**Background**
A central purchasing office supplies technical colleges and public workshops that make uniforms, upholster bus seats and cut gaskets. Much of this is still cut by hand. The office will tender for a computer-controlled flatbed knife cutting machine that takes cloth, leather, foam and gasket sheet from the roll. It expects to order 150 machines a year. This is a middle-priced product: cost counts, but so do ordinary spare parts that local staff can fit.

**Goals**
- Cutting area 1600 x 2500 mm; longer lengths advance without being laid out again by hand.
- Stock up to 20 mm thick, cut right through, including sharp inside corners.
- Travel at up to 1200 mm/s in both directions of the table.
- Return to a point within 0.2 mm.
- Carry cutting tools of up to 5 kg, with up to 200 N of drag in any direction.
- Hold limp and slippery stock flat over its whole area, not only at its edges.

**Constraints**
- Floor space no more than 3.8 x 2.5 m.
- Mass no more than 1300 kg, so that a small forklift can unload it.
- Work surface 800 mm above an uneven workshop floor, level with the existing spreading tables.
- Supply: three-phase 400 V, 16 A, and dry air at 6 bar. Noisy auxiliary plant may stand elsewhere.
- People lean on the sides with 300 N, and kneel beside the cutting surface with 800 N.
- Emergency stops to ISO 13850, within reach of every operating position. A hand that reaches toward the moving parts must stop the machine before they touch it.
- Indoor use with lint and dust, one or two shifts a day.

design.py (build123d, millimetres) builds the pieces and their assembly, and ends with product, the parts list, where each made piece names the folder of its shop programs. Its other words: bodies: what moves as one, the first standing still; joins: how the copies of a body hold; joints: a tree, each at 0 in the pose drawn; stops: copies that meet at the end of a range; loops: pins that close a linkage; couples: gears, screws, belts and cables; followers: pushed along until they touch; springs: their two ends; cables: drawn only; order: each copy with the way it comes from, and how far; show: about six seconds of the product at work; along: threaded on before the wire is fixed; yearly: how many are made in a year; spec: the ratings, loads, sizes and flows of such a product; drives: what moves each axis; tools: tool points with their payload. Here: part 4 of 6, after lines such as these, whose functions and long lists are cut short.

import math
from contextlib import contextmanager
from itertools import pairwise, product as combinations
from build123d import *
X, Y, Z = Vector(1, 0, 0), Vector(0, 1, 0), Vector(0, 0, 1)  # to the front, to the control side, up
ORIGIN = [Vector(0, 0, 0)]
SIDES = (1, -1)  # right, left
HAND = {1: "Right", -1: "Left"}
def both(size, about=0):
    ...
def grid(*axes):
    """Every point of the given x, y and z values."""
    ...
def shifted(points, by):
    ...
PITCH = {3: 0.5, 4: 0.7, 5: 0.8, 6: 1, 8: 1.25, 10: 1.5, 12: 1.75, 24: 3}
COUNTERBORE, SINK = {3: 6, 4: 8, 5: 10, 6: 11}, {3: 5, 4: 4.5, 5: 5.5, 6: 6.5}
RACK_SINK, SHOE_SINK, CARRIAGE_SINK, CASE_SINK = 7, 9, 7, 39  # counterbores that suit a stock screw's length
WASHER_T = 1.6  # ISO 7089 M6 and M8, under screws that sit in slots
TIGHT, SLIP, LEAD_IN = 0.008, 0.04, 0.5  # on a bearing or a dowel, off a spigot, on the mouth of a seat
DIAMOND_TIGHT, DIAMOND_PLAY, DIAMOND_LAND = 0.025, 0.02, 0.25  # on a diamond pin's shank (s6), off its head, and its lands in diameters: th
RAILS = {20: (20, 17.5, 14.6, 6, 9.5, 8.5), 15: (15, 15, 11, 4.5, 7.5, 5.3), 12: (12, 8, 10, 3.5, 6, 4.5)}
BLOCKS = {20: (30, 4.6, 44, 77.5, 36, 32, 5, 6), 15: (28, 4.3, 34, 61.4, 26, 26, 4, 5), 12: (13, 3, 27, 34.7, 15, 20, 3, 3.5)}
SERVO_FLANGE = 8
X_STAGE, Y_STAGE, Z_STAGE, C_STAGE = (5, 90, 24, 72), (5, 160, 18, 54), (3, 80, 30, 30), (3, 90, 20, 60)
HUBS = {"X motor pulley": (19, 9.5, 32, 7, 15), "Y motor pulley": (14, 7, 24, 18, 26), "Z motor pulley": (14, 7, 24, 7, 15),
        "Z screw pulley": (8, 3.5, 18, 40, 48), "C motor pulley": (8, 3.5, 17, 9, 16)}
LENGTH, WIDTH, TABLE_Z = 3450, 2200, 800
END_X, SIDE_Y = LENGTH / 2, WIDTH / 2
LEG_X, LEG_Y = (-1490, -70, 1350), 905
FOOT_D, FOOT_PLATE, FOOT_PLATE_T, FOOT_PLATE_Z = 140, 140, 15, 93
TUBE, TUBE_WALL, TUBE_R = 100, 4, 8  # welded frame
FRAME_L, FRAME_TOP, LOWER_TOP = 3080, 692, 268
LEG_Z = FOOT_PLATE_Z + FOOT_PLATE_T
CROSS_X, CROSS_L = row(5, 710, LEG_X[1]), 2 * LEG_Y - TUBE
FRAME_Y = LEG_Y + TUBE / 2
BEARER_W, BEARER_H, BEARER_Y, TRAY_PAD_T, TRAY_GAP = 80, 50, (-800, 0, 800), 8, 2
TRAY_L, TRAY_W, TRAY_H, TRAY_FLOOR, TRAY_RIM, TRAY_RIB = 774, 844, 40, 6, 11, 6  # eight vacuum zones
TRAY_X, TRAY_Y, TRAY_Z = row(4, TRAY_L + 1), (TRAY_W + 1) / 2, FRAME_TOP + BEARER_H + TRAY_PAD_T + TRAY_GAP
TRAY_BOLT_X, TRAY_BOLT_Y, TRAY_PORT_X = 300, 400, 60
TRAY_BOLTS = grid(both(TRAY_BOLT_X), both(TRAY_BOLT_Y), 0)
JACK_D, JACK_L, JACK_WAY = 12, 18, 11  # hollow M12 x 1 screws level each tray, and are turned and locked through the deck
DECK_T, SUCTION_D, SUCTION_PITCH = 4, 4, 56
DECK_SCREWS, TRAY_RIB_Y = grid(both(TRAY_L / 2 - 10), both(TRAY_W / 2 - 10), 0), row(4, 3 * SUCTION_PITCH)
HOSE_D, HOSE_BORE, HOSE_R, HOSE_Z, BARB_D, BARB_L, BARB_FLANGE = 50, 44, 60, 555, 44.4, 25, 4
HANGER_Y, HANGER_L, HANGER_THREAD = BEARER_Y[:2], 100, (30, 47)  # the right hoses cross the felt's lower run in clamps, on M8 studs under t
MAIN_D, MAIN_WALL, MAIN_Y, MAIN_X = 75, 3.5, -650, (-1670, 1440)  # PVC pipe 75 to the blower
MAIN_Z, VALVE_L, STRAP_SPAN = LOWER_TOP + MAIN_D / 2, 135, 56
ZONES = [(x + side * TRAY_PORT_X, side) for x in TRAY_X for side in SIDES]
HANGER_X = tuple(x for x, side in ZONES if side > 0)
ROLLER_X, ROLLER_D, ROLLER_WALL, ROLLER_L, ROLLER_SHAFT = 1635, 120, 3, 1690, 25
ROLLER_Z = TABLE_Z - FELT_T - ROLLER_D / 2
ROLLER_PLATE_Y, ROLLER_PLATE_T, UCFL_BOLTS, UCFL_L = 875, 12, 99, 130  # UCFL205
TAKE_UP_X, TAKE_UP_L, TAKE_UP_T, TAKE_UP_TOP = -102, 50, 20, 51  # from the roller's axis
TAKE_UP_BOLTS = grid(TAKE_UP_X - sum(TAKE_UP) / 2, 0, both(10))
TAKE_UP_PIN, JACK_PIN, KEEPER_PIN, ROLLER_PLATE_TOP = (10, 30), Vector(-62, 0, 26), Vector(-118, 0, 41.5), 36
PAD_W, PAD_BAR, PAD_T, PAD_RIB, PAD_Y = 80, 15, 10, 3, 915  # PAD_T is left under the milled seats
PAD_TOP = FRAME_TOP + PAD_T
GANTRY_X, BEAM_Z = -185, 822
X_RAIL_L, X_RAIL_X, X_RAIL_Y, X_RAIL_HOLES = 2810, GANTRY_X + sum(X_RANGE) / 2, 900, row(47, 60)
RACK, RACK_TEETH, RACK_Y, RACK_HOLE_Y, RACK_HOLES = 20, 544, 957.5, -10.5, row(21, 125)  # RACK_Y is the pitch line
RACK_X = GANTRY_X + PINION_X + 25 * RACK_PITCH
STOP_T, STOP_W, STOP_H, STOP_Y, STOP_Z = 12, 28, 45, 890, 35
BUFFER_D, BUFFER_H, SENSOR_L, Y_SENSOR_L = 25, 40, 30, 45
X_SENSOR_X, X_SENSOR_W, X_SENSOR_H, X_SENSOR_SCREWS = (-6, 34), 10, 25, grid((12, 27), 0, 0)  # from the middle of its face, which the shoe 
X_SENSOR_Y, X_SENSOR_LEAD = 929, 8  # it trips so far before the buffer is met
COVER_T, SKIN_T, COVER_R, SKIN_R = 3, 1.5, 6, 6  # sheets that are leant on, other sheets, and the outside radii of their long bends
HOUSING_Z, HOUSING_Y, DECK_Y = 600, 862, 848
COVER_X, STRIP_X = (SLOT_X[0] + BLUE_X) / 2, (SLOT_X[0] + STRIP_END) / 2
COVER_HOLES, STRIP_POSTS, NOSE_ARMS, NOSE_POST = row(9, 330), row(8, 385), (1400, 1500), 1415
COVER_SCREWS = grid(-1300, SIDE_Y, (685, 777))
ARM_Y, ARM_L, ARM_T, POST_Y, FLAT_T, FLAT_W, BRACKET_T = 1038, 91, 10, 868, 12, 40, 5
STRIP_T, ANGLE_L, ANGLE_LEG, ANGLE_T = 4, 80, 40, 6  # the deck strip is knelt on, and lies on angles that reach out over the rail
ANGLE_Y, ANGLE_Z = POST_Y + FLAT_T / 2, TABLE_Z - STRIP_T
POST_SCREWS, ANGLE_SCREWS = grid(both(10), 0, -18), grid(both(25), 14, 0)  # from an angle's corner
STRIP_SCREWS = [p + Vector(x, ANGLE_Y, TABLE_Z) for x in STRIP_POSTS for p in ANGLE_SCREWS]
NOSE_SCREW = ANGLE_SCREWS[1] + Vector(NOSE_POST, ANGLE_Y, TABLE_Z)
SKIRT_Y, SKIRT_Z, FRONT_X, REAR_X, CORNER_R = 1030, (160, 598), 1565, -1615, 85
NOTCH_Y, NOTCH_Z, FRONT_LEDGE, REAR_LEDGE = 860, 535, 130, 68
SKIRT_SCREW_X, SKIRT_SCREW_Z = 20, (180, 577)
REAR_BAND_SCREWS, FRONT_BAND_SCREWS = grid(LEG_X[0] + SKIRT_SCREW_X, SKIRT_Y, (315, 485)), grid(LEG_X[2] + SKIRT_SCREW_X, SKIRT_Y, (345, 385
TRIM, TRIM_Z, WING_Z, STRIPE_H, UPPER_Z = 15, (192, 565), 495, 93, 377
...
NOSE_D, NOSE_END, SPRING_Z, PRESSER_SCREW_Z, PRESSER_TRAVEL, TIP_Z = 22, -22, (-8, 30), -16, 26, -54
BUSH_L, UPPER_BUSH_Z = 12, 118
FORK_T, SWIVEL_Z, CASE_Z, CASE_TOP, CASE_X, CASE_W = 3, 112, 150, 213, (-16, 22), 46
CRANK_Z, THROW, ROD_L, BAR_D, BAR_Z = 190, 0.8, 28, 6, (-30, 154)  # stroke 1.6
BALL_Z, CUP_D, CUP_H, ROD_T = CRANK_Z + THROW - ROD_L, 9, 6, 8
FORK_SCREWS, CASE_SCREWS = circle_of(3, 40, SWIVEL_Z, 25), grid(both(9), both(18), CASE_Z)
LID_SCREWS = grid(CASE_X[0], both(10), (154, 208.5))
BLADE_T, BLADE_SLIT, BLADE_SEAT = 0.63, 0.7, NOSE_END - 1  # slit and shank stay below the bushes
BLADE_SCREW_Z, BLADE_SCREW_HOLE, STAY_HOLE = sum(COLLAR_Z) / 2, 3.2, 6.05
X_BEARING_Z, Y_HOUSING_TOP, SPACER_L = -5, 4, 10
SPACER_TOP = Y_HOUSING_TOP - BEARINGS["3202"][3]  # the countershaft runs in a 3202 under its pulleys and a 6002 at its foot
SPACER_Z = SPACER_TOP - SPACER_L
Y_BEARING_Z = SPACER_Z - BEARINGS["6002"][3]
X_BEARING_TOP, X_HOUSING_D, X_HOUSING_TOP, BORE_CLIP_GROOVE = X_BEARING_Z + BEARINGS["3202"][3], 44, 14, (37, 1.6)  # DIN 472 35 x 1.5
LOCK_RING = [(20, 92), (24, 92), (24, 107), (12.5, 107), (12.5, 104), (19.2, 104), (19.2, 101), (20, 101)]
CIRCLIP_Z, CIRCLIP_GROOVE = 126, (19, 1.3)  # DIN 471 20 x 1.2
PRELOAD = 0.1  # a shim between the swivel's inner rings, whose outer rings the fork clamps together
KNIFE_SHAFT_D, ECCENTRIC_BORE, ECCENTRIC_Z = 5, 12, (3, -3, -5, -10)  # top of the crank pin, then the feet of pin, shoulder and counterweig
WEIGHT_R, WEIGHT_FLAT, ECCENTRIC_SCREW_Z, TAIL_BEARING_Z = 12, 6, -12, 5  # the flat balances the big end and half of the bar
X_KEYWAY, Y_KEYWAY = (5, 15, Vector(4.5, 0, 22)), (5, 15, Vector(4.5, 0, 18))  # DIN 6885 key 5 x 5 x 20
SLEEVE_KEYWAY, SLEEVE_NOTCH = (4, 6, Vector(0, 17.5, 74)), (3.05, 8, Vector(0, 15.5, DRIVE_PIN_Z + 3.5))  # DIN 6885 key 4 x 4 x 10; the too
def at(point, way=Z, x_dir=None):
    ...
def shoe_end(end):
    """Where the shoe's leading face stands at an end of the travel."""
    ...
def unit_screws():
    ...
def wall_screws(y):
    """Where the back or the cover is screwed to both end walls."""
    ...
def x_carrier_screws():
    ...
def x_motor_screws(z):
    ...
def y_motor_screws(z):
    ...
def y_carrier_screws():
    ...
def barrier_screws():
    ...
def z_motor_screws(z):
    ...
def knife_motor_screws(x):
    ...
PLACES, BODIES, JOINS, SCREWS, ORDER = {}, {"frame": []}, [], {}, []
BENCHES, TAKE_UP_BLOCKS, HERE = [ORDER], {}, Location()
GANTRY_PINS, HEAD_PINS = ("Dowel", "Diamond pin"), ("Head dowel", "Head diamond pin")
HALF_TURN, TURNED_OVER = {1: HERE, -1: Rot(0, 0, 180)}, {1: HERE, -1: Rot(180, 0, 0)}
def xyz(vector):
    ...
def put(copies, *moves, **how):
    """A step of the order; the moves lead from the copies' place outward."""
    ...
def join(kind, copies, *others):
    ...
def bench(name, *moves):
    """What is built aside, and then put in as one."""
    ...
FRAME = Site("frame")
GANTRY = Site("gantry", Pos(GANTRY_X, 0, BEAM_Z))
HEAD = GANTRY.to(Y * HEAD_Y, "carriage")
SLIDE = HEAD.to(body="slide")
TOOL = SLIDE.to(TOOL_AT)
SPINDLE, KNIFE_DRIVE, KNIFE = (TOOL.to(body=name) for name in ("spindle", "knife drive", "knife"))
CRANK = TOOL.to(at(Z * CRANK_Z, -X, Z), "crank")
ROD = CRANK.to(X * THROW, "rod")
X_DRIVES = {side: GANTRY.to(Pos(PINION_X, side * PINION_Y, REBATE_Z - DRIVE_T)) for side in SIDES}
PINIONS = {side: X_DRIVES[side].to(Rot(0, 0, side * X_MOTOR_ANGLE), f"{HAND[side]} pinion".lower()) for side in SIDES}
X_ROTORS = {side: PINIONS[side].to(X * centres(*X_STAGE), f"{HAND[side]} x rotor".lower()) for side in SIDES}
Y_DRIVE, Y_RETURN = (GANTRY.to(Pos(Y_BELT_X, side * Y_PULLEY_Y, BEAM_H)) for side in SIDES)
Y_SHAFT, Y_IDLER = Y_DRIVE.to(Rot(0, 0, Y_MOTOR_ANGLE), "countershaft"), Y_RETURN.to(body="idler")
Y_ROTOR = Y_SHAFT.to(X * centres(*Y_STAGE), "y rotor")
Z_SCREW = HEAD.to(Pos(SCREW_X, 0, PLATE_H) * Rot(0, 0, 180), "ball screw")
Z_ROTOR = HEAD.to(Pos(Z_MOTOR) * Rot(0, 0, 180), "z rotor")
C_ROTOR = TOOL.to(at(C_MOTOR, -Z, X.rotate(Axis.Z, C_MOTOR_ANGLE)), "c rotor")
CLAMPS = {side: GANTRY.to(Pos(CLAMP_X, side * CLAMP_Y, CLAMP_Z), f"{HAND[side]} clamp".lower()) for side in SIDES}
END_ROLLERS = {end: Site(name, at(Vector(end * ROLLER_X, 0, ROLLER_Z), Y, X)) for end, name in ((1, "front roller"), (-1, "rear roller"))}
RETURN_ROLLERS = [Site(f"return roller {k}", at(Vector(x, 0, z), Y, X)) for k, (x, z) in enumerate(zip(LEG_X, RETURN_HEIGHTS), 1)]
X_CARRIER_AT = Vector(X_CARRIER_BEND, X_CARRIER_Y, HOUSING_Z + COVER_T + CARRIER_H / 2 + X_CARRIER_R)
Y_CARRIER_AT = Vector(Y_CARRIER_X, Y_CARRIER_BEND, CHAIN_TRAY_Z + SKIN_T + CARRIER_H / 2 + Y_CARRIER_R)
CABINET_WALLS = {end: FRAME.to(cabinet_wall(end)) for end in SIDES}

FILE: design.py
ENTRIES = {0: [FRAME.to(at(LIP_ENTRY, Y, X))], **{end: [wall.to(at(p, X, Y)) for p in WALL_ENTRIES[::end]] for end, wall in CABINET_WALLS.items()}}  # lip, front, rear


def handed(points, side):
    return [Vector(p.X, side * p.Y, p.Z) for p in points]


def roller_corner(end, side):
    """On a roller plate's outer face, with x away from the table."""
    return FRAME.to(at(Vector(end * ROLLER_X, side * ROLLER_PLATE_Y, ROLLER_Z), Y * side, X * end))


def take_up(end, side):
    """On a roller's axis, in the middle plane of a take-up block, with x away from the table and z up."""
    return FRAME.to(Pos(end * ROLLER_X, side * (ROLLER_PLATE_Y + TAKE_UP_T / 2), ROLLER_Z) * HALF_TURN[end])


def x_sensor(end, side):
    return FRAME.to(Pos(shoe_end(end) - end * X_SENSOR_LEAD, side * X_SENSOR_Y, PAD_TOP + PAD_RIB) * HALF_TURN[end])


def weld_frame():
    beams, legs = {}, {}
    for side in SIDES:
        out, turn = Y * side, HALF_TURN[side]
        with bench(f"{HAND[side]} side frame", *[out * 200][:side < 0]):
            beam = beams[side] = FRAME.fit("Side beam", Pos(0, side * LEG_Y, FRAME_TOP - TUBE / 2))
            legs[side] = FRAME.fit("Leg", [Pos(x, side * LEG_Y, LEG_Z) * turn for x in LEG_X], -Z * 50, weld=beam)
            for span, pair in zip(pairwise(LEG_X), pairwise(legs[side])):
                FRAME.fit("Lower rail", Pos(sum(span) / 2, side * LEG_Y, LOWER_TOP - TUBE / 2), out * 120, weld=pair)
            for x, leg in zip(LEG_X, legs[side]):
                FRAME.fit("Foot plate", Pos(x, side * LEG_Y, FOOT_PLATE_Z), -Z * 30, weld=[leg])
                FRAME.fit("Skirt bracket", Pos(x, side * FRAME_Y, 0) * turn, out * 50, weld=[leg])
            for end, name in zip(SIDES, ("Front rail pad", "Rail pad")):
                pad = FRAME.fit(name if side > 0 else f"Left {name.lower()}", Pos(0, side * PAD_Y, FRAME_TOP), Z * 30, weld=beam)
                FRAME.fit("End stop", Pos(shoe_end(end) + end * (BUFFER_H + STOP_T / 2), side * STOP_Y, FRAME_TOP + PAD_BAR) * turn, Z * 30, weld=pad)
                TAKE_UP_BLOCKS[end, side] = FRAME.fit("Take up block", take_up(end, side).origin, Z * 80, weld=pad)
            FRAME.fit("Deck post", grid((*(STRIP_X + x for x in STRIP_POSTS), NOSE_POST), side * POST_Y, FRAME_TOP), Z * 100, weld=beam)
            arms = (*(COVER_X + x for x in COVER_HOLES), *NOSE_ARMS)
            FRAME.fit("Cover arm", [Pos(x, side * FRAME_Y, HOUSING_Z + COVER_T) * turn for x in arms], out * 100, weld=beam)
    for x, pair in zip(LEG_X, zip(*legs.values())):
        member = FRAME.fit("Lower cross member", Pos(x, 0, LOWER_TOP - TUBE / 2), Z * 650, weld=pair)
    FRAME.earth_stud(FRAME_EARTH, Z, member)
    members = FRAME.fit("Cross member", grid(CROSS_X, 0, FRAME_TOP - TUBE / 2), Z * 220, weld=beams[1] + beams[-1])
    bearers = FRAME.fit("Bearer", grid(0, BEARER_Y, FRAME_TOP + BEARER_H / 2), Z * 120, weld=members)
    for y, bearer in zip(BEARER_Y, bearers):
        FRAME.fit("Tray pad", [p for x in TRAY_X for p in grid(both(TRAY_BOLT_X, x), y, FRAME_TOP + BEARER_H)], Z * 20, weld=[bearer])
        if y in HANGER_Y:
            FRAME.fit("Hanger stud", [at(p, -Z) for p in grid(HANGER_X, y, FRAME_TOP)], -Z * 20, weld=[bearer])
    for plug, name, tubes in (("Beam plug", "Side beam", beams[1] + beams[-1]), ("Bearer plug", "Bearer", bearers)):
        for copy, place in zip(tubes, PLACES[name]):
            for out in (X, -X):
                FRAME.fit(plug, place * at(out * FRAME_L / 2, out, Y), out * 30, press=[copy])
    FRAME.nuts("Nut M24", grid(LEG_X, both(LEG_Y), FOOT_PLATE_Z), -Z)
    FRAME.fit("Foot", grid(LEG_X, both(LEG_Y), 0), -Z * 100)


def fit_electrics():
    with bench("Electrics", Z * 10, X * 1700):
        plate = FRAME.fit("Electrical plate")
        for m, points in ((4, unit_screws() + [EARTH_AT]), (3, shifted(VALVE_BOARD_HOLES, VALVE_BOARD_AT))):
            join("press", FRAME.nuts(f"Clinch nut M{m}", points, -Z, PANEL_T), *plate)
        for name, (*_, places) in UNITS.items():
            FRAME.fit(name, [Vector(x, y, PANEL_Z) for x, y in places], Z * 180)
        FRAME.fit("Earth lug M4", EARTH_AT, Z * 180)
        FRAME.screws("Cap", 4, 8, shifted(unit_screws(), Z * UNIT_BASE) + [EARTH_AT + Z], Z, travel=180)
        fit_board(FRAME.to(VALVE_BOARD_AT), "Valve board", VALVE_BOARD_HOLES)
        ENTRIES[0][0].fit("Entry plate", HERE, Z * 10, snap=plate)
        for end, unit in zip(SIDES, ("Exit filter", "Filter fan")):
            fit_cabinet_wall(end, unit)
        FRAME.fit("Cabinet cover", HERE, Y * 520)
        FRAME.screws("Button", 4, 8, wall_screws(PANEL_Y[0]), -Y)
        FRAME.screws("Button", 4, 12, wall_screws(PANEL_Y[1]), Y, SKIN_T)


def fit_cabinet_wall(end, unit):
    site = CABINET_WALLS[end]
    with bench(f"Wall with {unit.lower()}", X * end * 120):
        wall = site.fit("Cabinet end")
        for points, inward in ((WALL_FLOOR_SCREWS, Z), (WALL_SIDE_SCREWS, -Y), (handed(WALL_SIDE_SCREWS, -1), Y)):
            join("press", site.nuts("Clinch nut M4", points, inward, PANEL_T), *wall)
        site.to(at(FAN_AT, X, Y)).bolted(unit, FAN_SCREWS, PANEL_T)
        for entry in ENTRIES[end]:
            entry.fit("Entry plate", HERE, Z * 10, snap=wall)
    site.screws("Button", 4, 8, WALL_FLOOR_SCREWS, -Z, PANEL_T)


def fit_board(site, name, points):
    site.fit("Board standoff", points, Z * 20)
    site.fit(name, Z * BOARD_LIFT, Z * 20)
    site.screws("Cap", 3, 6, points, Z, BOARD_LIFT + BOARD_T)


def fit_vacuum():
    main = FRAME.to(Pos(0, MAIN_Y, MAIN_Z))
    with bench("Vacuum main", Z * 10, -X * 3100):
        pipe = main.fit("Manifold")
        main.fit("Pipe cap", at(X * MAIN_X[1], X), X * 50, glue=pipe)
        valves = main.fit("Zone valve", [X * x for x, _ in ZONES], -Y * 50, glue=pipe)
    main.fit("Pipe strap", grid(LEG_X, 0, 0), Z * 100)
    FRAME.screws("Button", 4, 8, grid(LEG_X, both(STRAP_SPAN, MAIN_Y), PANEL_Z) + grid(LEG_X[1:], PANEL_SCREW_Y, PANEL_Z), Z, travel=180)
    hangers = {x: FRAME.fit("Hose hanger", grid(x, HANGER_Y, HOSE_Z), -Z * 30) for x in HANGER_X}
    zones = [FRAME.to(Pos(x, side * TRAY_Y, TRAY_Z) * HALF_TURN[side]) for x in TRAY_X for side in SIDES]
    tails = []
    for k, zone in enumerate(zones, 1):
        with bench(f"Tray {k}", Z * 90):
            tray = zone.fit("Vacuum tray")
            zone.fit("Levelling screw", shifted(TRAY_BOLTS, -Z * TRAY_GAP), -Z * 30)
            tails += zone.device("Hose tail", HOSE_D, [X * TRAY_PORT_X], -Z, TRAY_FLOOR)
            zone.fit("Suction plate", Z * TRAY_H, Z * 20, glue=tray)  # pressed flat and sealed on the milled rim and ribs
            zone.screws("Countersunk", 4, 12, DECK_SCREWS, Z, TRAY_H + DECK_T)
    FRAME.screws("Cap", 6, 25, [zone.point(p) for zone in zones for p in TRAY_BOLTS], Z, JACK_L - TRAY_GAP, 60)
    for (x, side), tail, valve in zip(ZONES, tails, valves):
        upper = FRAME.fit("Hose clip", Pos(x, side * TRAY_Y, TRAY_Z - BARB_FLANGE - BARB_L / 2), -Z * 240, Y * side * 700)
        lower = FRAME.fit("Hose clip", at(Vector(x, MAIN_Y - VALVE_L - BARB_L / 2, MAIN_Z), Y, Z), -Y * 220)
        join("clamp", upper + lower + hangers.get(x, []), *FRAME.fit(f"{HAND[side]} hose", X * x, in_place="threaded", press=[tail, valve]))


def fit_conveyor():
    for roller in RETURN_ROLLERS:
        put(roller.to(body="frame").place("Return axle") + roller.place("Return roller"), -Z * 30, -X * 90)
    for side in SIDES:
        FRAME.screws("Cap", 10, 20, [roller.point() for roller in RETURN_ROLLERS], Y * side, CROSS_L / 2 + TUBE_WALL, 200)
    for end, roller in END_ROLLERS.items():
        with bench(roller.body.capitalize(), X * end * 120):
            shell = roller.fit("Roller tube")
            discs = [roller.fit("Roller disc", at(Z * side * ROLLER_L / 2, Z * side), Z * side * 20, weld=shell)[0] for side in SIDES]
            roller.fit("Roller shaft", HERE, Z * 1800, weld=discs)
            for side in SIDES:
                corner, jack, out = roller_corner(end, side), take_up(end, side), Y * side * end
                ring, ears = corner.to(body=roller.body), grid(both(UCFL_BOLTS / 2), 0, 14)
                plate = jack.fit("Roller plate", -out * (TAKE_UP_T + ROLLER_PLATE_T) / 2, out * 60)
                jack.fit("Take up pin", at(JACK_PIN - out * (TAKE_UP_T / 2 + ROLLER_PLATE_T), out), out * 20, press=plate)
                put(corner.place("Flange unit") + ring.place("Flange unit ring"), corner.way(Z * 50))
                corner.fit("Thick washer", ears, Z * 20)
                corner.screws("Cap", 12, 30, ears, Z, 4)
                ring.screws("Set", 6, 6, [Z * 31], X, ROLLER_SHAFT / 2 + 6)
        for side in SIDES:
            jack, out = take_up(end, side), Y * side * end
            jack.fit("Take up pin", at(KEEPER_PIN + out * TAKE_UP_T / 2, -out), out * 40, press=TAKE_UP_BLOCKS[end, side])
            jack.nuts("Washer M8", TAKE_UP_BOLTS, out, TAKE_UP_T / 2)
            jack.screws("Cap", 8, 30, TAKE_UP_BOLTS, out, TAKE_UP_T / 2 + WASHER_T)
            jack.screws("Hexagon", 8, 80, [JACK_PIN], -X, TAKE_UP_PIN[0] / 2 + 80)  # tensions the felt
    FRAME.fit("Felt belt", in_place="wound")


def fit_x_axis(side):
    drive, pinion, rotor = X_DRIVES[side], PINIONS[side], X_ROTORS[side]
    rail = Vector(X_RAIL_X, side * X_RAIL_Y, PAD_TOP)
    blocks = FRAME.to(body="gantry").place("X block", grid(both(X_BLOCK_X[1], GANTRY_X), rail.Y, rail.Z))
    put(FRAME.place("X rail", rail) + blocks, Z * 120)
    for near in (False, True):  # the blocks are pushed along for the screws under them
        points = [rail + X * x for x in X_RAIL_HOLES if (abs(rail.X + x - GANTRY_X) < SHOE_L) == near]
        FRAME.screws("Cap", 5, 16, points, Z, RAILS[20][1] - RAILS[20][5])
    ORDER[-1]["aside"] = {copy: [2 * SHOE_L, 0, 0] for copy in blocks}
    rack = FRAME.to(Pos(RACK_X, side * RACK_Y, PAD_TOP) * HALF_TURN[side])
    rack.fit("Rack", HERE, Z * 120)
    rack.screws("Cap", 5, 20, grid(RACK_HOLES, RACK_HOLE_Y, RACK), Z, -RACK_SINK)
    for end in SIDES:
        FRAME.fit("Buffer", at(Vector(shoe_end(end) + end * BUFFER_H, side * STOP_Y, FRAME_TOP + PAD_BAR + STOP_Z), -X * end), -X * end * 20)
        x_sensor(end, side).fit("X sensor", HERE, Z * 40)
        x_sensor(end, side).screws("Cap", 3, 25, X_SENSOR_SCREWS, Z, X_SENSOR_H - SINK[3])
    shoe = GANTRY.to(HALF_TURN[side])
    shoes = shoe.fit("Shoe", HERE, Z * 90)
    shoe.screws("Cap", 5, 16, X_BLOCK_SCREWS, Z, -SHOE_SINK)
    with bench(f"{HAND[side]} X drive", Y * side * 200):
        drive.fit("Drive plate", Pos(0, 0, DRIVE_T * (side < 0)) * TURNED_OVER[side])
        housing = drive.fit("Pinion housing", HERE, Z * 20)
        drive.screws("Countersunk", 4, 12, HOUSING_SCREWS, Z, X_HOUSING_TOP)
        ring = drive.bearing("3202", X_BEARING_Z, Z, housing, pinion.body)
        drive.fit("Bore circlip", Z * X_BEARING_TOP, Z * 20, snap=housing)
        pinion.fit("Pinion shaft", HERE, -Z * 70, press=ring)
        with bench(f"{HAND[side]} X motor", -Z * 45):
            drive.to(handed([X_MOTOR], side)[0]).servo("X", 180, rotor)
            rotor.pulley("X motor pulley")
        drive.screws("Button", 6, 25, handed(x_motor_screws(DRIVE_T), side), Z)
        drive.nuts("Nut M6", handed(x_motor_screws(-SERVO_FLANGE), side), -Z, travel=110)
        pinion.keyed(X_KEYWAY, X_PULLEY_Z[1] + 1, "X wheel")
        pinion.to(body="gantry").fit("X belt", Z * (X_PULLEY_Z[0] + 1), in_place="wound")
    heads = shifted(handed(DRIVE_SCREWS, side), Z * (DRIVE_T + SHOE_TOP - REBATE_Z))
    drive.fit("Washer M6", heads, Z * 30)
    drive.screws("Cap", 6, 25, heads, Z, WASHER_T)
    guard = drive.to(Pos(X_GUARD_X, 0, 0) * HALF_TURN[side])
    guard.fit("X belt guard", HERE, Z * 60)
    guard.screws("Button", 4, 8, X_GUARD_SCREWS, Y, SKIN_T)
    corners = grid((*(STRIP_X + x for x in STRIP_POSTS), NOSE_POST), side * ANGLE_Y, ANGLE_Z)
    FRAME.fit("Deck angle", [at(p, -Z, -X * side) for p in corners], Z * 50)
    FRAME.screws("Button", 6, 16, [corner + p for corner in corners for p in POST_SCREWS], Y * side, ANGLE_T)
    strip = FRAME.to(Pos(STRIP_X, 0, 0) * HALF_TURN[side])
    strip.fit("Deck strip", HERE, Z * 40)
    strip.screws("Button", 5, 10, STRIP_SCREWS, Z)
    shoe.pins(shifted(SUPPORT_DOWELS, Z * SHOE_TOP), Z, shoes, GANTRY_PINS, SHOE_DOWEL_DEPTH)
    support = shoe.fit("Gantry support", HERE, Z * 70)
    shoe.pins(SUPPORT_DOWELS, Z, support, GANTRY_PINS, DOWEL_L / 2)


def fit_beam():
    beam = GANTRY.fit("Beam", HERE, Z * 20)
    GANTRY.fit("Beam grommet", [at(p, -X) for p in BEAM_OUTLETS], -X * 20, snap=beam)
    GANTRY.fit("Earth lug M4", at(BEAM_EARTH, -X, -Y), -X * 20)
    GANTRY.screws("Cap", 4, 8, [BEAM_EARTH], -X, 1)
    with bench("Y carrier", -X * 100):
        GANTRY.fit("Carrier tray")
        GANTRY.carrier("Y carrier", at(Y_CARRIER_AT, Z, -Y), Z * 50, y_carrier_screws(), SKIN_T, 8)
    GANTRY.screws("Button", 5, 10, CHAIN_TRAY_SCREWS, -X, SKIN_T)
    for side in SIDES:
        out, clamp, pod = Y * side, CLAMPS[side], GANTRY.to(Pos(sum(POD_X) / 2, 0, 0) * HALF_TURN[side])
        GANTRY.screws("Cap", 6, 100, handed(SUPPORT_SCREWS, side), -Z, -SHOE_Z)
        with bench(f"{HAND[side]} feed clamp", Z * 110):
            _, rod = put(clamp.to(body="gantry").place("Air cylinder") + clamp.place("Piston rod"))
            clamp.fit("Clamp pad", Z * YOKE_Z[0], -Z * 20, glue=[rod])
        clamp.to(body="gantry").screws("Cap", 6, 50, CYLINDER_SCREWS, -X, CYLINDER_SIZE[0] - SINK[6])
        GANTRY.fit(f"{HAND[side]} end plate", out * BEAM_Y, out * 50)
        GANTRY.screws("Countersunk", 6, 20, BEAM_END_SCREWS, out, BEAM_Y + POD_PLATE_T)
        eyes = [at(Vector(x, side * (BEAM_Y + POD_PLATE_T), BARRIER_Z), out, way) for x, way in zip(BARRIER_X, (-X, X))]
        GANTRY.fit("Barrier receiver" if side > 0 else "Barrier sender", eyes, out * 20)
        GANTRY.screws("Cap", 3, 12, barrier_screws(), -out, -BEAM_Y)
        with bench(f"{HAND[side]} end housing", out * 50):
            housing = pod.fit("End housing")
            GANTRY.fit("Housing post", [at(p + out * (BEAM_Y + POD_PLATE_T), out) for p in POD_POSTS], -out * 40, weld=housing)
            pod.fit("Red face", HERE, Y * 10, glue=housing)
            for x, way in zip(POD_X, (-X, X)):
                GANTRY.stop_button(Vector(x, side * POD_DEVICE_Y, POD_STOP_Z), way, SKIN_T)
                GANTRY.device("Light sensor", 18, grid(x, side * POD_DEVICE_Y, POD_EYE_Z), way, SKIN_T)
        GANTRY.screws("Cap", 5, 16, POD_POSTS, -out, -BEAM_Y)
    GANTRY.fit("X carrier end", X_CARRIER_END, -Z * 20)
    GANTRY.screws("Cap", 4, 20, shifted(CARRIER_END_SCREWS, X_CARRIER_END), Z, SHOE_TOP - REBATE_Z)


def fit_y_stop(site):
    site.fit("Y stop", HERE, Z * 30)
    site.screws("Cap", 5, 25, Y_STOP_SCREWS, Z, Y_STOP_H - SINK[5])


def fit_y_axis():
    for z in Y_RAIL_Z:
        GANTRY.fit("Y rail", at(Vector(FACE_X, 0, z), X, Y), X * 30)
        GANTRY.screws("Cap", 4, 16, grid(FACE_X, Y_RAIL_HOLES, z), X, RAILS[15][1] - RAILS[15][5])
        for y in Y_BLOCK_Y:
            HEAD.fit("Y block", at(Vector(FACE_X, y, z), X, Y), Y * (Y_RAIL_L / 2 + 40 - HEAD_Y - y), X * 200)
    GANTRY.fit("Y buffer", [at(p, X) for p in Y_BUFFERS], X * 30)  # keep the bare blocks on their rails
    GANTRY.screws("Cap", 6, 25, Y_BUFFERS, X, Y_BUFFER_H)
    GANTRY.screws("Cap", 5, 8, Y_FLAGS, X)  # the limit sensor sees their heads
    for side in SIDES:
        fit_y_stop(GANTRY.to(at(Vector(FACE_X, side * BEAM_STOP_Y, BEAM_H / 2), X, Y * side)))
    with bench("Countershaft", Z * 50):
        housing = Y_DRIVE.fit("Countershaft housing")
        rings = Y_DRIVE.bearing("6002", Y_BEARING_Z, -Z, housing, Y_SHAFT.body)
        Y_SHAFT.fit("Bearing spacer", Z * SPACER_Z, Z * 30)
        rings += Y_DRIVE.bearing("3202", SPACER_TOP, Z, housing, Y_SHAFT.body)
        Y_SHAFT.fit("Countershaft", HERE, -Z * 70, press=rings)
    Y_DRIVE.screws("Countersunk", 4, 12, Y_HOUSING_SCREWS, Z, Y_HOUSING_TOP)
    with bench("Y motor", -X * 160):
        GANTRY.fit("Y motor plate")
        GANTRY.to(Y_MOTOR).servo("Y", Y_MOTOR_ANGLE, Y_ROTOR)
        GANTRY.screws("Button", 5, 20, y_motor_screws(BEAM_H + Y_PLATE_T), Z)
        GANTRY.nuts("Nut M5", y_motor_screws(BEAM_H - SERVO_FLANGE), -Z, travel=90)
        Y_ROTOR.pulley("Y motor pulley")
    GANTRY.screws("Button", 5, 12, Y_PLATE_SCREWS, Z, Y_PLATE_T)
    Y_SHAFT.keyed(Y_KEYWAY, 35, "Y wheel", "Y drive pulley")
    Y_SHAFT.to(body="gantry").fit("Y motor belt", Z * 7.5, in_place="wound")
    Y_RETURN.fit("Idler base", HERE, Z * 20)
    Y_RETURN.fit("Washer M6", shifted(IDLER_SCREWS, Z * IDLER_BASE_T), Z * 20)
    Y_RETURN.screws("Cap", 6, 25, IDLER_SCREWS, Z, IDLER_BASE_T + WASHER_T)
    put(Y_RETURN.place("Y idler hub") + Y_IDLER.place("Y idler"), Z * 20)
    Y_RETURN.screws("Button", 8, 35, [Z * 36], Z)
    GANTRY.fit("Y belt", Pos(Y_BELT_X, 0, Y_BELT_Z), in_place="wound")
    GANTRY.fit("Belt guard", HERE, Z * 50)
    GANTRY.fit("Cover standoff", Y_COVER_POSTS, Z * 20)
    GANTRY.fit("Y drive cover", HERE, Z * 50)
    GANTRY.fit("Idler cap", HERE, Z * 50)
    GANTRY.screws("Button", 4, 8, GUARD_SCREWS + IDLER_CAP_SCREWS + shifted(Y_COVER_POSTS, Z * Y_COVER_LIFT), Z, SKIN_T)


def fit_carriage():
    with bench("Carriage", X * 40):
        HEAD.fit("Carriage plate")
        for side in SIDES:
            stop = HEAD.to(at(Vector(CARRIAGE_X, side * HEAD_STOP_Y, BEAM_H / 2), -X, Y * side))
            fit_y_stop(stop)
            stop.fit("Head buffer", at(Vector(Y_STOP_L / 2, 0, Y_STOP_H / 2), X), X * 20)
    HEAD.screws("Cap", 4, 12, Y_BLOCK_SCREWS, X, -CARRIAGE_SINK)
    HEAD.fit("Y sensor", at(Y_SENSOR, X), X * Y_SENSOR_L)
    HEAD.nuts("Sensor nut M8", grid(CHEEK_X, 0, Y_SENSOR.Z), X)
    HEAD.fit("Belt clamp plate", HERE, Z * 30)
    HEAD.fit("Belt jaw", HERE, Z * 30)
    HEAD.screws("Button", 4, 20, GRIP_SCREWS, -X)
    HEAD.fit("Bridge", HERE, Z * 30)
    HEAD.screws("Cap", 5, 16, BRIDGE_SCREWS + JAW_SCREWS, Z, BRIDGE_T - SINK[5])
    fit_board(HEAD.to(HEAD_BOARD_AT), "Head board", HEAD_BOARD_HOLES)
    with bench("Tow bracket", Z * 50):
        end = HEAD.to(at(Y_CARRIER_END, Z, Y))
        HEAD.fit("Tow grommet", at(TOW_WAY, -X, Y), -X * 15, snap=HEAD.fit("Tow bracket"))
        end.fit("Y carrier end", HERE, -Z * 50)
        end.screws("Button", 4, 12, CARRIER_END_SCREWS, Z, COVER_T)
    HEAD.screws("Button", 5, 12, TOW_SCREWS, Z, COVER_T)
    for side, front_pin in zip(SIDES, HEAD_PINS):
        with bench(f"{HAND[side]} cheek", X * 20):
            cheek = HEAD.fit("Carriage cheek", Pos(CHEEK_X, side * CHEEK_Y, 0))
            HEAD.pins(grid(CHEEK_X, side * CHEEK_Y, CHEEK_PIN_Z), -X, cheek)
            HEAD.pins(grid(PLATE_X, side * CHEEK_Y, PLATE_PIN_Z), X, cheek, [front_pin], along=Y)
        HEAD.screws("Cap", 6, 45, grid(PLATE_X, side * CHEEK_Y, CHEEK_OWN_Z), X, -SINK[6])
    with bench("Lift", X * 180):
        fit_z_axis()
        fit_c_motor()
        fit_tool()
    HEAD.screws("Cap", 6, 55, grid(PLATE_FACE, both(CHEEK_Y), CHEEK_SCREW_Z), X, -SINK[6])
    with bench("Hood", Z * 250):
        front = HEAD.fit("Hood front")
        HEAD.fit("Hood lid", HERE, Z * 20, weld=front + HEAD.fit("Hood back", HERE, Y * 200, weld=front))
        HEAD.device("Tool socket", 16, [TOOL_SOCKET], -Y, SKIN_T)
    for side in SIDES:
        HEAD.screws("Button", 4, 8, HOOD_SCREWS, Y * side, HOOD_Y)

def fit_z_axis():
    head_plate = HEAD.fit("Head plate")
    HEAD.pins(Z_PLATE_PINS, Z, head_plate)
    HEAD.fit("Head grommet", [at(p, -X) for p in HEAD_WAYS], -X * 20, snap=head_plate)
    HEAD.fit("Z rail", [at(p, X, Z) for p in grid(Z_SEAT_X, Z_RAIL_Y, Z_RAIL_Z)], X * 20)
    HEAD.screws("Cap", 3, 12, shifted(grid(Z_SEAT_X, Z_RAIL_Y, Z_RAIL_HOLES), Z * Z_RAIL_Z), X, RAILS[12][1] - RAILS[12][5])
    for z in Z_BLOCK_Z:
        SLIDE.fit("Z block", [at(p, X, Z) for p in grid(Z_SEAT_X, Z_RAIL_Y, z)], Z * 200)
    HEAD.fit("Sensor", at(Z_SENSOR + X * (SLIDE_X - PLATE_X - 1.5), -X), -X * 30)
    HEAD.nuts("Sensor nut M8", [Z_SENSOR], -X)
    with bench("Z drive", Z * 8, -X * 40):
        seats, nut = Z_SCREW.to(body="carriage"), SLIDE.to(Pos(SCREW_X, 0, NUT_Z))
        plate = HEAD.fit("Z drive plate")
        lower = seats.bearing("7000", 0, -Z, plate, Z_SCREW.body)
        screw, _ = put(Z_SCREW.place("Ball screw") + nut.place("Ball nut"), -Z * 60)  # a tube through the empty upper seat backs the inner ring
        upper = seats.bearing("7000", Z_PLATE_T - 8, Z, plate, Z_SCREW.body, travel=45)  # pushed by both rings, with the plate and the screw's foot on the anvil
        join("press", lower + upper, screw)  # a push fit, which the nut preloads through the balls
        Z_SCREW.fit("Screw lock nut", Z * Z_PLATE_T, Z * 40)
        Z_SCREW.pulley("Z screw pulley")
        nut.fit("Nut block", Pos(-SCREW_X, 0, -NUT_Z), -Z * 100)
        nut.screws("Cap", 4, 20, NUT_SCREWS, Z, 10)
        HEAD.to(Z_MOTOR).servo("Z", 90, Z_ROTOR)
        HEAD.screws("Cap", 5, 25, z_motor_screws(Z_MOTOR.Z), Z, Z_MOTOR_T)
        HEAD.nuts("Nut M5", z_motor_screws(Z_MOTOR.Z), -Z, SERVO_FLANGE, 110)
        Z_ROTOR.pulley("Z motor pulley")
        seats.fit("Z belt", Z * 29, in_place="wound")
    HEAD.screws("Cap", 5, 25, Z_PLATE_SCREWS, Z, Z_PLATE_T - SINK[5])
    with bench("Slide", X * 30):
        holder = TOOL.fit("Tool holder")
        rings = [TOOL.bearing("6808", z, out, holder, "spindle")[0] for z, out in ((0, -Z), (HOLDER_H - 7, Z))]
        SPINDLE.fit("Sleeve", HERE, -Z * 110, press=rings)  # a push fit, which the nut preloads through the balls
        SPINDLE.fit("Key 4x4x10", at(SLEEVE_KEYWAY[2], Y, Z), Y * 20)
        SPINDLE.fit("Sleeve pulley", Rot(0, 0, 90), Z * 40)
        SPINDLE.fit("Sleeve nut", Z * SLEEVE_THREAD, Z * 30)
        TOOL.fit("Stay rod", STAY_AT - Z * 12, Z * 50, glue=holder)
        TOOL.fit("Sensor", at(Vector(0, -21, INDEX_Z), -Y), -Y * 20)
        TOOL.nuts("Sensor nut M8", [Z * INDEX_Z], -Y, HOLDER_W / 2, 25)
        TOOL.pins(HOLDER_PINS, -X, holder)
        SLIDE.fit("Z slide", HERE, -X * 20)
        TOOL.screws("Cap", 5, 16, HOLDER_SCREWS, -X, SLIDE_T - SINK[5])
        TOOL.fit("C motor plate", HERE, Y * 70)
        TOOL.fit("Pointer block", HERE, -Y * 40)
        TOOL.screws("Cap", 4, 12, C_PLATE_SCREWS + POINTER_SCREWS, -X, SLIDE_T - SINK[4])
    SLIDE.screws("Cap", 3, 8, Z_BLOCK_SCREWS, X, -SINK[3])
    SLIDE.screws("Cap", 5, 16, NUT_BLOCK_SCREWS, X, SLIDE_T - SINK[5])
    TOOL.fit("Pointer", POINTER_AT - Z * 20, -Z * 70)
    TOOL.screws("Set", 4, 5, [POINTER_AT], X, 11)


def fit_c_motor():
    TOOL.to(at(C_MOTOR, -Z, -Y)).servo("C", 0, C_ROTOR)
    TOOL.screws("Cap", 4, 20, C_MOTOR_SCREWS, Z, SERVO_FLANGE, 80)
    TOOL.nuts("Nut M4", C_MOTOR_SCREWS, -Z, C_PLATE_T)
    C_ROTOR.pulley("C motor pulley")
    TOOL.fit("C belt", Pos(0, 0, 70) * Rot(0, 0, C_MOTOR_ANGLE), in_place="wound")


def fit_tool():
    motor = KNIFE_DRIVE.to(at(Vector(CASE_X[1], 0, CRANK_Z), -X, Z))
    with bench("Knife tool", Z * 220):
        barrel = SPINDLE.fit("Barrel")
        for z, out in ((NOSE_END + BUSH_L, -Z), (NOSE_END, -Z), (UPPER_BUSH_Z, Z)):
            SPINDLE.fit("Bush", Z * z, out * 30, press=barrel)
        KNIFE.fit("Knife bar", HERE, -Z * 190)
        SPINDLE.fit("Drive pin", at(DRIVE_PIN_MOUTH - Y * DRIVE_PIN_DEPTH, Y), Y * 40, press=barrel)
        SPINDLE.fit("Lock ring", HERE, Z * 90)
        with bench("Swivel", Z * 70):
            swivel = KNIFE_DRIVE.fit("Swivel")
            upper = KNIFE_DRIVE.bearing("6804", SWIVEL_Z + 7, -Z, swivel, "spindle", PRELOAD)
            SPINDLE.fit("Preload shim", Z * (SWIVEL_Z + 7), -Z * 20)
            join("press", upper + KNIFE_DRIVE.bearing("6804", SWIVEL_Z, -Z, swivel, "spindle"), *barrel)
            KNIFE_DRIVE.fit("Fork", HERE, -Z * 10)
            KNIFE_DRIVE.screws("Countersunk", 3, 8, FORK_SCREWS, -Z, FORK_T)
        SPINDLE.fit("Circlip", Z * (CIRCLIP_Z + PRELOAD), Z * 50, snap=barrel)
        with bench("Connecting rod", Z * 20):
            big_end = ROD.bearing("698", ECCENTRIC_Z[1], Z, ROD.fit("Connecting rod"), "crank")
            put(KNIFE.place("Ball stud", Z * BAR_Z[1]) + TOOL.to(body="rod").place("Ball cup", Z * BALL_Z), -Z * 20)
        with bench("Crank", X * 40):
            put(motor.place("Knife motor") + CRANK.place("Knife motor shaft", at(-Z * CASE_X[1], Z, -X)))
            KNIFE_DRIVE.fit("Crank case", HERE, -X * 40)
            KNIFE_DRIVE.screws("Cap", 3, 12, knife_motor_screws(CASE_X[1]), -X, 8, 45)
            CRANK.fit("Eccentric", HERE, Z * 40, press=big_end)
            CRANK.screws("Set", 3, 4, [Z * ECCENTRIC_SCREW_Z], -X, 6, 45)
        KNIFE_DRIVE.screws("Cap", 3, 30, CASE_SCREWS, Z, CASE_TOP - CASE_Z - CASE_SINK, 75)
        with bench("Crank lid", -X * 20):
            CRANK.to(body="knife drive").bearing("625", TAIL_BEARING_Z, -Z, KNIFE_DRIVE.fit("Crank lid"), "crank")  # floats on the crank's tail
        KNIFE_DRIVE.screws("Countersunk", 3, 10, LID_SCREWS, -X, 5)
        KNIFE.fit("Blade collar", HERE, -Z * 20)
        KNIFE.fit("Blade", -Y * BLADE_SLIT / 2, -Z * 20)
        KNIFE.screws("Set", 3, 6, [Z * BLADE_SCREW_Z], Y, BLADE_T - BLADE_SLIT / 2 + 6)
    motor.fit("Tool plug", at(-Z * 70, -Z), -Z * 20)
    SPINDLE.fit("Presser spring", Z * SPRING_Z[0], -Z * 90)
    TOOL.to(body="presser").fit("Presser foot", HERE, -Z * 75)
    SPINDLE.nuts("Thumb screw", [Z * PRESSER_SCREW_Z], -X, NOSE_D / 2 - SLIP, 10)  # frees the foot for a change of tool, for which the C axis turns it to the front


def fit_housings(side):
    out, hand, inner = Y * side, HAND[side], Y * side * (HOUSING_Y - COVER_T / 2)
    with bench(f"{hand} side cover", -X * 200, out * 300):
        cover = FRAME.fit("Side cover" if side > 0 else "Left side cover", X * COVER_X)
        wrap = FRAME.fit("Tail wrap", out * TAIL_Y, -X * 20, weld=cover)
        FRAME.fit("Tail cheek", out * (SIDE_Y - COVER_T / 2), out * 20, weld=cover + wrap)
        FRAME.fit("Inner tail cheek", inner, -out * 20, weld=wrap)
        FRAME.stop_button(Vector(REAR_STOP_X, side * TAIL_Y, TABLE_Z), Z, COVER_T)
        FRAME.screws("Button", 4, 8, handed(COVER_SCREWS, side), out)
        if side > 0:
            FRAME.carrier("X carrier", X_CARRIER_AT, -Y * 90, x_carrier_screws(), COVER_T, 10)
    FRAME.fit("Washer M5", handed([NOSE_SCREW - Z * STRIP_T], side), Z * 20)  # brings the thinner sheet level with the strip
    with bench(f"{hand} front housing", X * 450):
        wrap = FRAME.fit(f"{hand} nose wrap")
        FRAME.fit(f"{hand} nose cheek", HERE, out * 60, weld=wrap)
        FRAME.fit("Inner nose cheek", inner, X * 200, weld=wrap)
        if side > 0:
            put(FRAME.place("Touch screen", SCREEN_AT) + FRAME.place("Screen glass", SCREEN_AT), Z * 40)
            FRAME.screws("Button", 4, 8, shifted(SCREEN_SCREWS, SCREEN_AT), -Z, COVER_T, 60, [-X * 420])
            for name, point in zip(("Start button", "Pause button"), CONSOLE_BUTTONS):
                FRAME.device(name, 22, [point], Z, COVER_T)
            FRAME.stop_button(CONSOLE_STOP, Z, COVER_T)
            FRAME.device("Small button", 16, SIDE_BUTTONS, Y, COVER_T)
        else:
            FRAME.stop_button(handed([FRONT_STOP], side)[0], Z, COVER_T)
    FRAME.screws("Button", 5, 10, grid((*(COVER_X + x for x in COVER_HOLES), *NOSE_ARMS), side * ARM_Y, HOUSING_Z), -Z)
    FRAME.screws("Button", 5, 10, handed([NOSE_SCREW], side), Z)


def fit_trim(name, place, studs, out, ribs=()):
    """A trim with its weld studs, through a panel's holes."""
    with bench(f"{name} {len(PLACES.get(name, ())) + 1}", out * 260):
        trim = FRAME.fit(name, place)
        FRAME.fit("Weld stud", [at(p + out * (TRIM - SKIN_T), -out) for p in studs], -out * 30, weld=trim)
        for rib, way in zip(ribs, (-Z, Z)):
            FRAME.fit("Corner rib", rib, way * 10, weld=trim)
        FRAME.fit("Trim spacer", [at(p, out) for p in studs], -out * 30)
    FRAME.nuts("Nut M5", studs, -out, SKIN_T)


def corner_ribs(face_x, side, edges):
    end = math.copysign(1, face_x)
    heights = (edges[0] + SKIN_T / 2, edges[1] - SKIN_T / 2)
    return [at(Vector(face_x - end * CORNER_R, side * (SKIRT_Y - CORNER_R), z - end * side * SKIN_T / 2), Z * end * side, X * end) for z in heights]


def fit_skirts():
    with bench("Front panel", -Z * 40, X * 400):
        panel = FRAME.fit("Front panel")
        FRAME.fit("Notch cheek", grid(0, both(NOTCH_Y - SKIN_T / 2), 0), Z * 80, weld=panel)
        fit_trim("Front badge", HERE, [Vector(FRONT_X, y, z) for y, z in BADGE_STUDS], X)
        for side in SIDES:
            fit_trim(f"{HAND[side]} corner cover", HERE, [Vector(FRONT_X, side * y, z) for y, z in WING_STUDS[side]], X, corner_ribs(FRONT_X, side, TRIM_Z))
        FRAME.device("Signal socket", 16, FRONT_SOCKETS, X, SKIN_T)
    with bench("Rear panel", -X * 260):
        FRAME.earth_stud(REAR_EARTH, X, FRAME.fit("Rear panel"), -Y)
        for side, z in combinations(SIDES, (TRIM_Z[0] + STRIPE_H / 2, UPPER_Z + STRIPE_H / 2)):
            fit_trim("Tail stripe", Pos(0, 0, z) * TURNED_OVER[side], handed(grid(REAR_X, TAIL_STUDS, z), side), -X, corner_ribs(REAR_X, side, both(STRIPE_H / 2, z)))
        for name, m, y in (("Mains gland", 25, MAINS_Y), ("Air inlet", 16, AIR_Y), ("Data port", 22, ETHERNET_Y)):
            FRAME.device(name, m, grid(REAR_X, y, INLET_Z), -X, SKIN_T)
        FRAME.to(at(BREAKER_AT, -X, Y)).bolted("Breaker", BREAKER_SCREWS, SKIN_T)
    for side in SIDES:
        out, hand = Y * side, HAND[side]
        with bench(f"{hand} skirt", -Z * 3, out * 160):
            panel = FRAME.fit(f"{hand} skirt")
            for name, studs in (("upper", UPPER_STUDS), ("lower", LOWER_STUDS)):
                fit_trim(f"{hand} {name} stripe", HERE, [Vector(x, side * SKIRT_Y, z) for x, z in studs], out)
            if side > 0:
                FRAME.earth_stud(SKIRT_EARTH, -Y, panel)
                fit_dials()
        corners = grid(tuple(x for leg in LEG_X for x in both(SKIRT_SCREW_X, leg)), SKIRT_Y, SKIRT_SCREW_Z)
        FRAME.screws("Button", 5, 10, handed(corners + REAR_BAND_SCREWS + FRONT_BAND_SCREWS, side), out)


def fit_dials():
    def dial(x):
        return at(Vector(x, SKIRT_Y, DIAL_Z), Y, -X)

    for x in GAUGE_X:
        gauge, hand = FRAME.device("Gauge", 22, [dial(x).position], Y, SKIN_T, "Gauge hand")
        join("press", [hand], gauge)
    for name, knob, x in [("Regulator", "Regulator knob", x) for x in REGULATOR_X] + [("Main switch", "Switch knob", SWITCH_X)]:
        FRAME.fit(name, dial(x), -Y * 40)
        FRAME.fit(knob, dial(x), Y * 30)
    FRAME.device("Data port", 22, [dial(PORT_X).position], Y, SKIN_T)


weld_frame()
fit_electrics()
fit_vacuum()
fit_conveyor()
fit_x_axis(1)
fit_x_axis(-1)
fit_beam()
fit_y_axis()
fit_carriage()
fit_housings(1)
fit_housings(-1)
fit_skirts()


# ======== Pieces ========

GREY, BLUE, PALE, BLACK, SILVER = "#c4c4c4 paint", "#1f78c8 paint", "#dcdde0 paint", "#1c1c1e paint", "aluminium"
STEEL, SHEET, ALLOY = "mild steel S235", "steel DC01", "aluminium 6061-T6"
STANDARDS = {"Cap": "ISO4762", "Button": "ISO7380", "Countersunk": "ISO10642", "Set": "ISO4026", "Hexagon": "ISO4017"}


def made(material, finish, *names, **more):
    return {name: {"folder": name.lower().replace(" ", "_"), "material": material, "finish": finish, **more} for name in names}


def bought(name, material, finish, grams, *threads, **more):
    return {"bought": name, "material": material, "finish": finish, "grams": grams, **({"threads": sum(threads, [])} if threads else {}), **more}


def female(d, points, reach, pitch=None, male=False):
    return [{"male": male, "d": d, "pitch": pitch or PITCH[d], "from": xyz(p), "to": xyz(p + reach)} for p in points]


def male(d, z0, z1, pitch=None):
    return female(d, [Z * z0], Z * (z1 - z0), pitch, True)


def guide(axis, size, name, rail_grams, block_grams):
    height, _, _, _, along, over, m, deep = BLOCKS[size]
    return {f"{axis} rail": bought(name, "steel", "steel", rail_grams),
            f"{axis} block": bought(name, "steel", "steel", block_grams, female(m, grid(both(along / 2), both(over / 2), height), -Z * deep))}


def servo(axis, name, grams, rotor_grams):
    return {f"{axis} servo": bought(name, "aluminium", BLACK, grams - rotor_grams), f"{axis} servo shaft": bought(name, "steel", "steel", rotor_grams)}


def wheel(pitch, teeth, bore, grams, *threads):
    return bought(f"timing pulley HTD {pitch}M, {teeth} teeth, bore {bore}", "aluminium", SILVER if bore < 40 else BLACK, grams, *threads)


def hub_wheel(name, pitch, teeth, grams):
    bore, _, hub, start, end = HUBS[name]
    return {name: wheel(pitch, teeth, bore, grams, female(4, grid(0, bore / 2, (start + end) / 2), Y * (hub - bore) / 2))}


def belt(name, grams):
    return bought(f"timing belt HTD {name}", "rubber", "black rubber", grams, flexible=True)


def device(name, finish, grams, m, material="plastic"):
    return bought(name, material, finish, grams, male(m, 0, -12, RING_NUTS[m][0]))


RING_NUTS = {16: (1, 21), 18: (1, 24), 22: (1, 28), 25: (1.5, 32), 50: (1.5, 62)}  # pitch, outside
STOP = "emergency stop button 22 mm, 2 NC contacts, 24 V 3 A"
GAUGE, SCREEN = "panel pressure gauge 63 mm", "touch screen 7 inch, 24 V 8 W"
REGULATOR, SWITCH = "panel air regulator G1/4, 0.5 to 8 bar", "main switch 3 pole, 400 V 25 A"
BALL_SCREW, KNIFE_MOTOR = "ball screw 1204 with flanged nut, 223 long, ends machined", "brushless motor 42 mm, 48 V 150 W, 18000 rpm"
CYLINDER, IDLER = "guided air cylinder, bore 32, stroke 25, double acting, 200 N side load, with reed switch 24 V", "toothed idler HTD 5M, 20 teeth, on ball bearings, bore 8"
CONVEYOR_ROLLER, FLANGE_UNIT = "conveyor roller 50 x 1690 on ball bearings, axle tapped M10", "flange bearing unit UCFL205"
HOSE, BALL_JOINT = "spiral suction hose, 50 outside", "axial ball joint 6 mm, hardened, preloaded and greased, studs M3 and M4"

PIECES = {
    **made(STEEL, GREY, "Side beam", "Leg", "Lower rail", "Cross member", "Lower cross member", "Bearer", "Foot plate", "Rail pad", "Front rail pad", "Left rail pad", "Left front rail pad",
           "End stop", "Deck post", "Deck angle", "Cover arm", "Skirt bracket", "Take up block", "Tray pad", "Roller plate", "Side cover", "Left side cover"),
    **made("steel S355MC", GREY, "Deck strip"),
    **made(STEEL, PALE, "Roller tube", "Roller disc", "Roller shaft", "Housing post"),
    **made("aluminium A356", SILVER, "Vacuum tray"),
    **made("aluminium 5052-H32", SILVER, "Suction plate"),
    **made("PVC", "grey plastic", "Manifold"),
    **made("galvanised steel DX51D", "zinc steel", "Electrical plate", "Cabinet end", "Cabinet cover"),
    **made("FR4", "green plastic", "Valve board", "Head board"),
    **made(SHEET, GREY, "Tail wrap", "Tail cheek", "Inner tail cheek", "Right skirt", "Left skirt", "Front panel", "Notch cheek", "Rear panel"),
    **made(SHEET, BLUE, "Right nose wrap", "Left nose wrap", "Right nose cheek", "Left nose cheek", "Inner nose cheek", "Right upper stripe", "Left upper stripe",
           "Right lower stripe", "Left lower stripe", "Right corner cover", "Left corner cover", "Tail stripe", "Corner rib", "Front badge"),
    **made(SHEET, PALE, "End housing", "Hood front", "Hood back", "Hood lid", "Y drive cover", "Idler cap", "Carrier tray", "Tow bracket"),
    **made(SHEET, BLACK, "Belt guard", "X belt guard"),
    **made(STEEL, BLACK, "Y motor plate"),
    **made("rubber NR", "black rubber", "Clamp pad"),
    **made(STEEL, "blackened steel", "Fork"),
    **made("acrylic", "#c0243c plastic", "Red face"),
    **made("aluminium 6063-T6", "#9c8f72 anodised aluminium", "Beam"),
    **made(ALLOY, "#1c1c1e anodised aluminium", "Shoe", "Drive plate", "Carriage plate", "Carriage cheek", "Bridge", "C motor plate", "Idler base", "Belt jaw", "Y stop"),
    **made(ALLOY, SILVER, "Gantry support", "Pinion housing", "Countershaft housing", "Right end plate", "Left end plate", "Head plate", "Z drive plate", "Nut block", "Z slide", "Tool holder",
           "Pointer block", "Crank case", "Crank lid", "Presser foot"),
    **made("aluminium 7075-T6", SILVER, "Connecting rod"),
    **made("steel C45", "blackened steel", "Pinion shaft", "Countershaft", "Bearing spacer", "Barrel", "Eccentric", "Blade collar"),
    **made("tool steel O1", "steel", "Knife bar"),
    **made("steel C45", "blackened steel", "Sleeve", threads=male(40, SLEEVE_THREAD, SLEEVE_TOP, 1.5)),
    **made(ALLOY, SILVER, "Lock ring", threads=female(40, [Z * LOCK_RING[0][1]], Z * 9, 1.5)),
    **made("brass C360", "brass", "Swivel"),
    **made("spring steel", "steel", "Presser spring"),
    **{name: {"bought": f"{STANDARDS[kind]} M{m}x{length}"} for name, (kind, m, length) in SCREWS.items()},
    **{f"Nut M{m}": {"bought": f"ISO4032 M{m}"} for m in (4, 5, 6, 24)},
    "Sensor nut M8": {"bought": "ISO4035 M8x1"},
    **{f"Clinch nut M{m}": {"bought": f"CLINCH M{m}"} for m in CLINCH},
    **{f"{ring} ring {number}": {"bought": f"BEARING {number}"} for ring in ("Inner", "Outer") for number in ("6002", "6804", "698", "625")},
    **{f"{ring} ring 6808": bought("ball bearing 6808-2RS, 40 x 52 x 7", "steel", "steel", 16) for ring in ("Inner", "Outer")},
    **{f"{ring} ring 7000": bought("angular contact ball bearing 7000, 10 x 26 x 8", "steel", "steel", grams) for ring, grams in (("Inner", 6), ("Outer", 14))},
    **{f"{ring} ring 3202": bought("double-row angular contact ball bearing 3202-2RS, 15 x 35 x 15.9", "steel", "steel", grams) for ring, grams in (("Inner", 20), ("Outer", 46))},
    **{f"Ring nut M{m}": bought(f"panel ring nut M{m} x {pitch}", "plastic", "black plastic", 3, female(m, ORIGIN, Z * 5, pitch)) for m, (pitch, _) in RING_NUTS.items()},
    "Sleeve nut": bought("self-locking slotted nut M40 x 1.5, 58 x 9", "steel", "blackened steel", 85, female(40, ORIGIN, Z * 9, 1.5)),
    "Screw lock nut": bought("self-locking bearing nut M10 x 1", "steel", "blackened steel", 7, female(10, ORIGIN, Z * 6, 1)),
    "Weld stud": bought("large-flange weld stud M5 x 25", "steel", "steel", 5, male(5, 2, 25)),
    "Trim spacer": bought("spacer sleeve 5.3 x 10 x 12", "steel", "zinc steel", 5),
    "Beam plug": bought("ribbed tube plug 100 x 100", "plastic", "black plastic", 50),
    "Bearer plug": bought("ribbed tube plug 80 x 50", "plastic", "black plastic", 25),
    "Board standoff": bought("hexagon standoff M3 x 8, male and female", "brass", "brass", 2, male(3, 0, -6), female(3, [Z * BOARD_LIFT], -Z * 6)),
    "Cover standoff": bought("hexagon standoff M4 x 35, male and female", "steel", "zinc steel", 11, male(4, 0, -6), female(4, [Z * Y_COVER_LIFT], -Z * 8)),
    "Dowel": {"bought": f"ISO2338 {DOWEL_D}x{DOWEL_L}"},
    "Head dowel": {"bought": f"ISO2338 {PIN_D}x{PIN_L}"},
    **{name: bought(f"hardened diamond locating pin {d} x {length}, shank ground s6, head {d - DIAMOND_PLAY:g}", "steel", "steel", grams)
       for name, d, length, grams in (("Diamond pin", DOWEL_D, DOWEL_L, 5), ("Head diamond pin", PIN_D, PIN_L, 1))},
    "Take up pin": {"bought": "ISO2338 10x30"},
    "Thumb screw": bought("knurled thumb screw DIN 464 M3 x 4, with locking patch", "steel", "blackened steel", 3.5, male(3, 0, -4)),
    "Drive pin": bought("hardened grooved pin 3 x 32, grooved at one end", "steel", "steel", 2),
    "Stay rod": bought(f"hardened dowel pin 6 x {STAY_L}", "steel", "steel", 13),
    "Key 5x5x20": bought("parallel key DIN 6885 A 5 x 5 x 20", "steel", "steel", 4),
    "Key 4x4x10": bought("parallel key DIN 6885 A 4 x 4 x 10", "steel", "steel", 1),
    **{f"Washer M{m}": {"bought": f"ISO7089 M{m}"} for m in (5, 6, 8)},
    "End washer": bought("washer 5.3 x 20 x 1.5", "steel", "zinc steel", 3),
    "Thick washer": bought("hardened washer 13 x 26 x 4", "steel", "zinc steel", 12),
    "Levelling screw": bought("hollow levelling screw M12 x 1 x 18, bore 6.6, with locking patch", "steel", "zinc steel", 10, male(JACK_D, 0, JACK_L, 1)),
    "Preload shim": bought("bearing shim ring 20 x 23.5 x 0.1", "steel", "steel", 0.1),
    "Beam grommet": bought("rubber grommet 30 x 25, wall 8", "rubber", "black rubber", 4),
    "Head grommet": bought("rubber grommet 26 x 21, wall 12", "rubber", "black rubber", 4),
    "Tow grommet": bought("oval rubber grommet 52 x 26, wall 3", "rubber", "black rubber", 3),
    "Circlip": bought("circlip DIN 471 20 x 1.2", "spring steel", "blackened steel", 1, flexible=True),
    "Bore circlip": bought("circlip DIN 472 35 x 1.5", "spring steel", "blackened steel", 3.5, flexible=True),
    "Bush": bought("sintered bronze bush 6 x 12 x 12", "bronze", "bronze", 7),
    "Foot": bought("levelling machine mount 140, stud M24, 20 kN", "steel", "chrome", 2800, male(24, 58, 160)),
    "Buffer": bought("polyurethane buffer 25 x 40, 90 Shore A, stud M6, 40 J", "rubber", "black rubber", 30, male(6, 0, -10)),
    "Head buffer": bought("polyurethane buffer 20 x 25, 90 Shore A, stud M6, 15 J", "rubber", "black rubber", 14, male(6, 0, -10)),
    "Y buffer": bought("rubber-covered steel stop bush 6.4 x 14 x 18", "steel", "black rubber", 12),
    "Flange unit": bought(FLANGE_UNIT, "cast iron", "dark grey paint", 535),
    "Flange unit ring": bought(FLANGE_UNIT, "steel", "steel", 86, female(6, [Vector(ROLLER_SHAFT / 2, 0, 31)], X * 4.35)),
    **guide("X", 20, f"profile rail and carriage 20, standard, {X_RAIL_L} long, 17.8 kN", 6170, 300),
    **guide("Y", 15, f"profile rail and carriage 15, standard, {Y_RAIL_L} long, 11.4 kN", 2570, 180),
    **guide("Z", 12, f"miniature profile rail and carriage 12, {Z_RAIL_L} long, 2.8 kN", 114, 34),
    "Rack": bought("gear rack, module 1.5, 20 x 20 x 2564, hardened and drilled", "steel", "blackened steel", 7250),
    **servo("X", "AC servo motor 80 mm, 230 V 750 W, 2.39 N m, 3000 rpm, with encoder", 2900, 150),
    **servo("Y", "AC servo motor 60 mm, 230 V 400 W, 1.27 N m, 3000 rpm, with encoder", 1300, 70),
    **servo("Z", "AC servo motor 60 mm, 230 V 200 W, 0.64 N m, 3000 rpm, with encoder and 24 V brake", 1300, 75),
    **servo("C", "AC servo motor 40 mm, 230 V 100 W, 0.32 N m, 3000 rpm, with encoder", 500, 22),
    **hub_wheel("X motor pulley", 5, X_STAGE[2], 50),
    "X wheel": wheel(5, X_STAGE[3], 15, 500),
    **hub_wheel("Y motor pulley", 5, Y_STAGE[2], 16),
    "Y wheel": wheel(5, Y_STAGE[3], 15, 130),
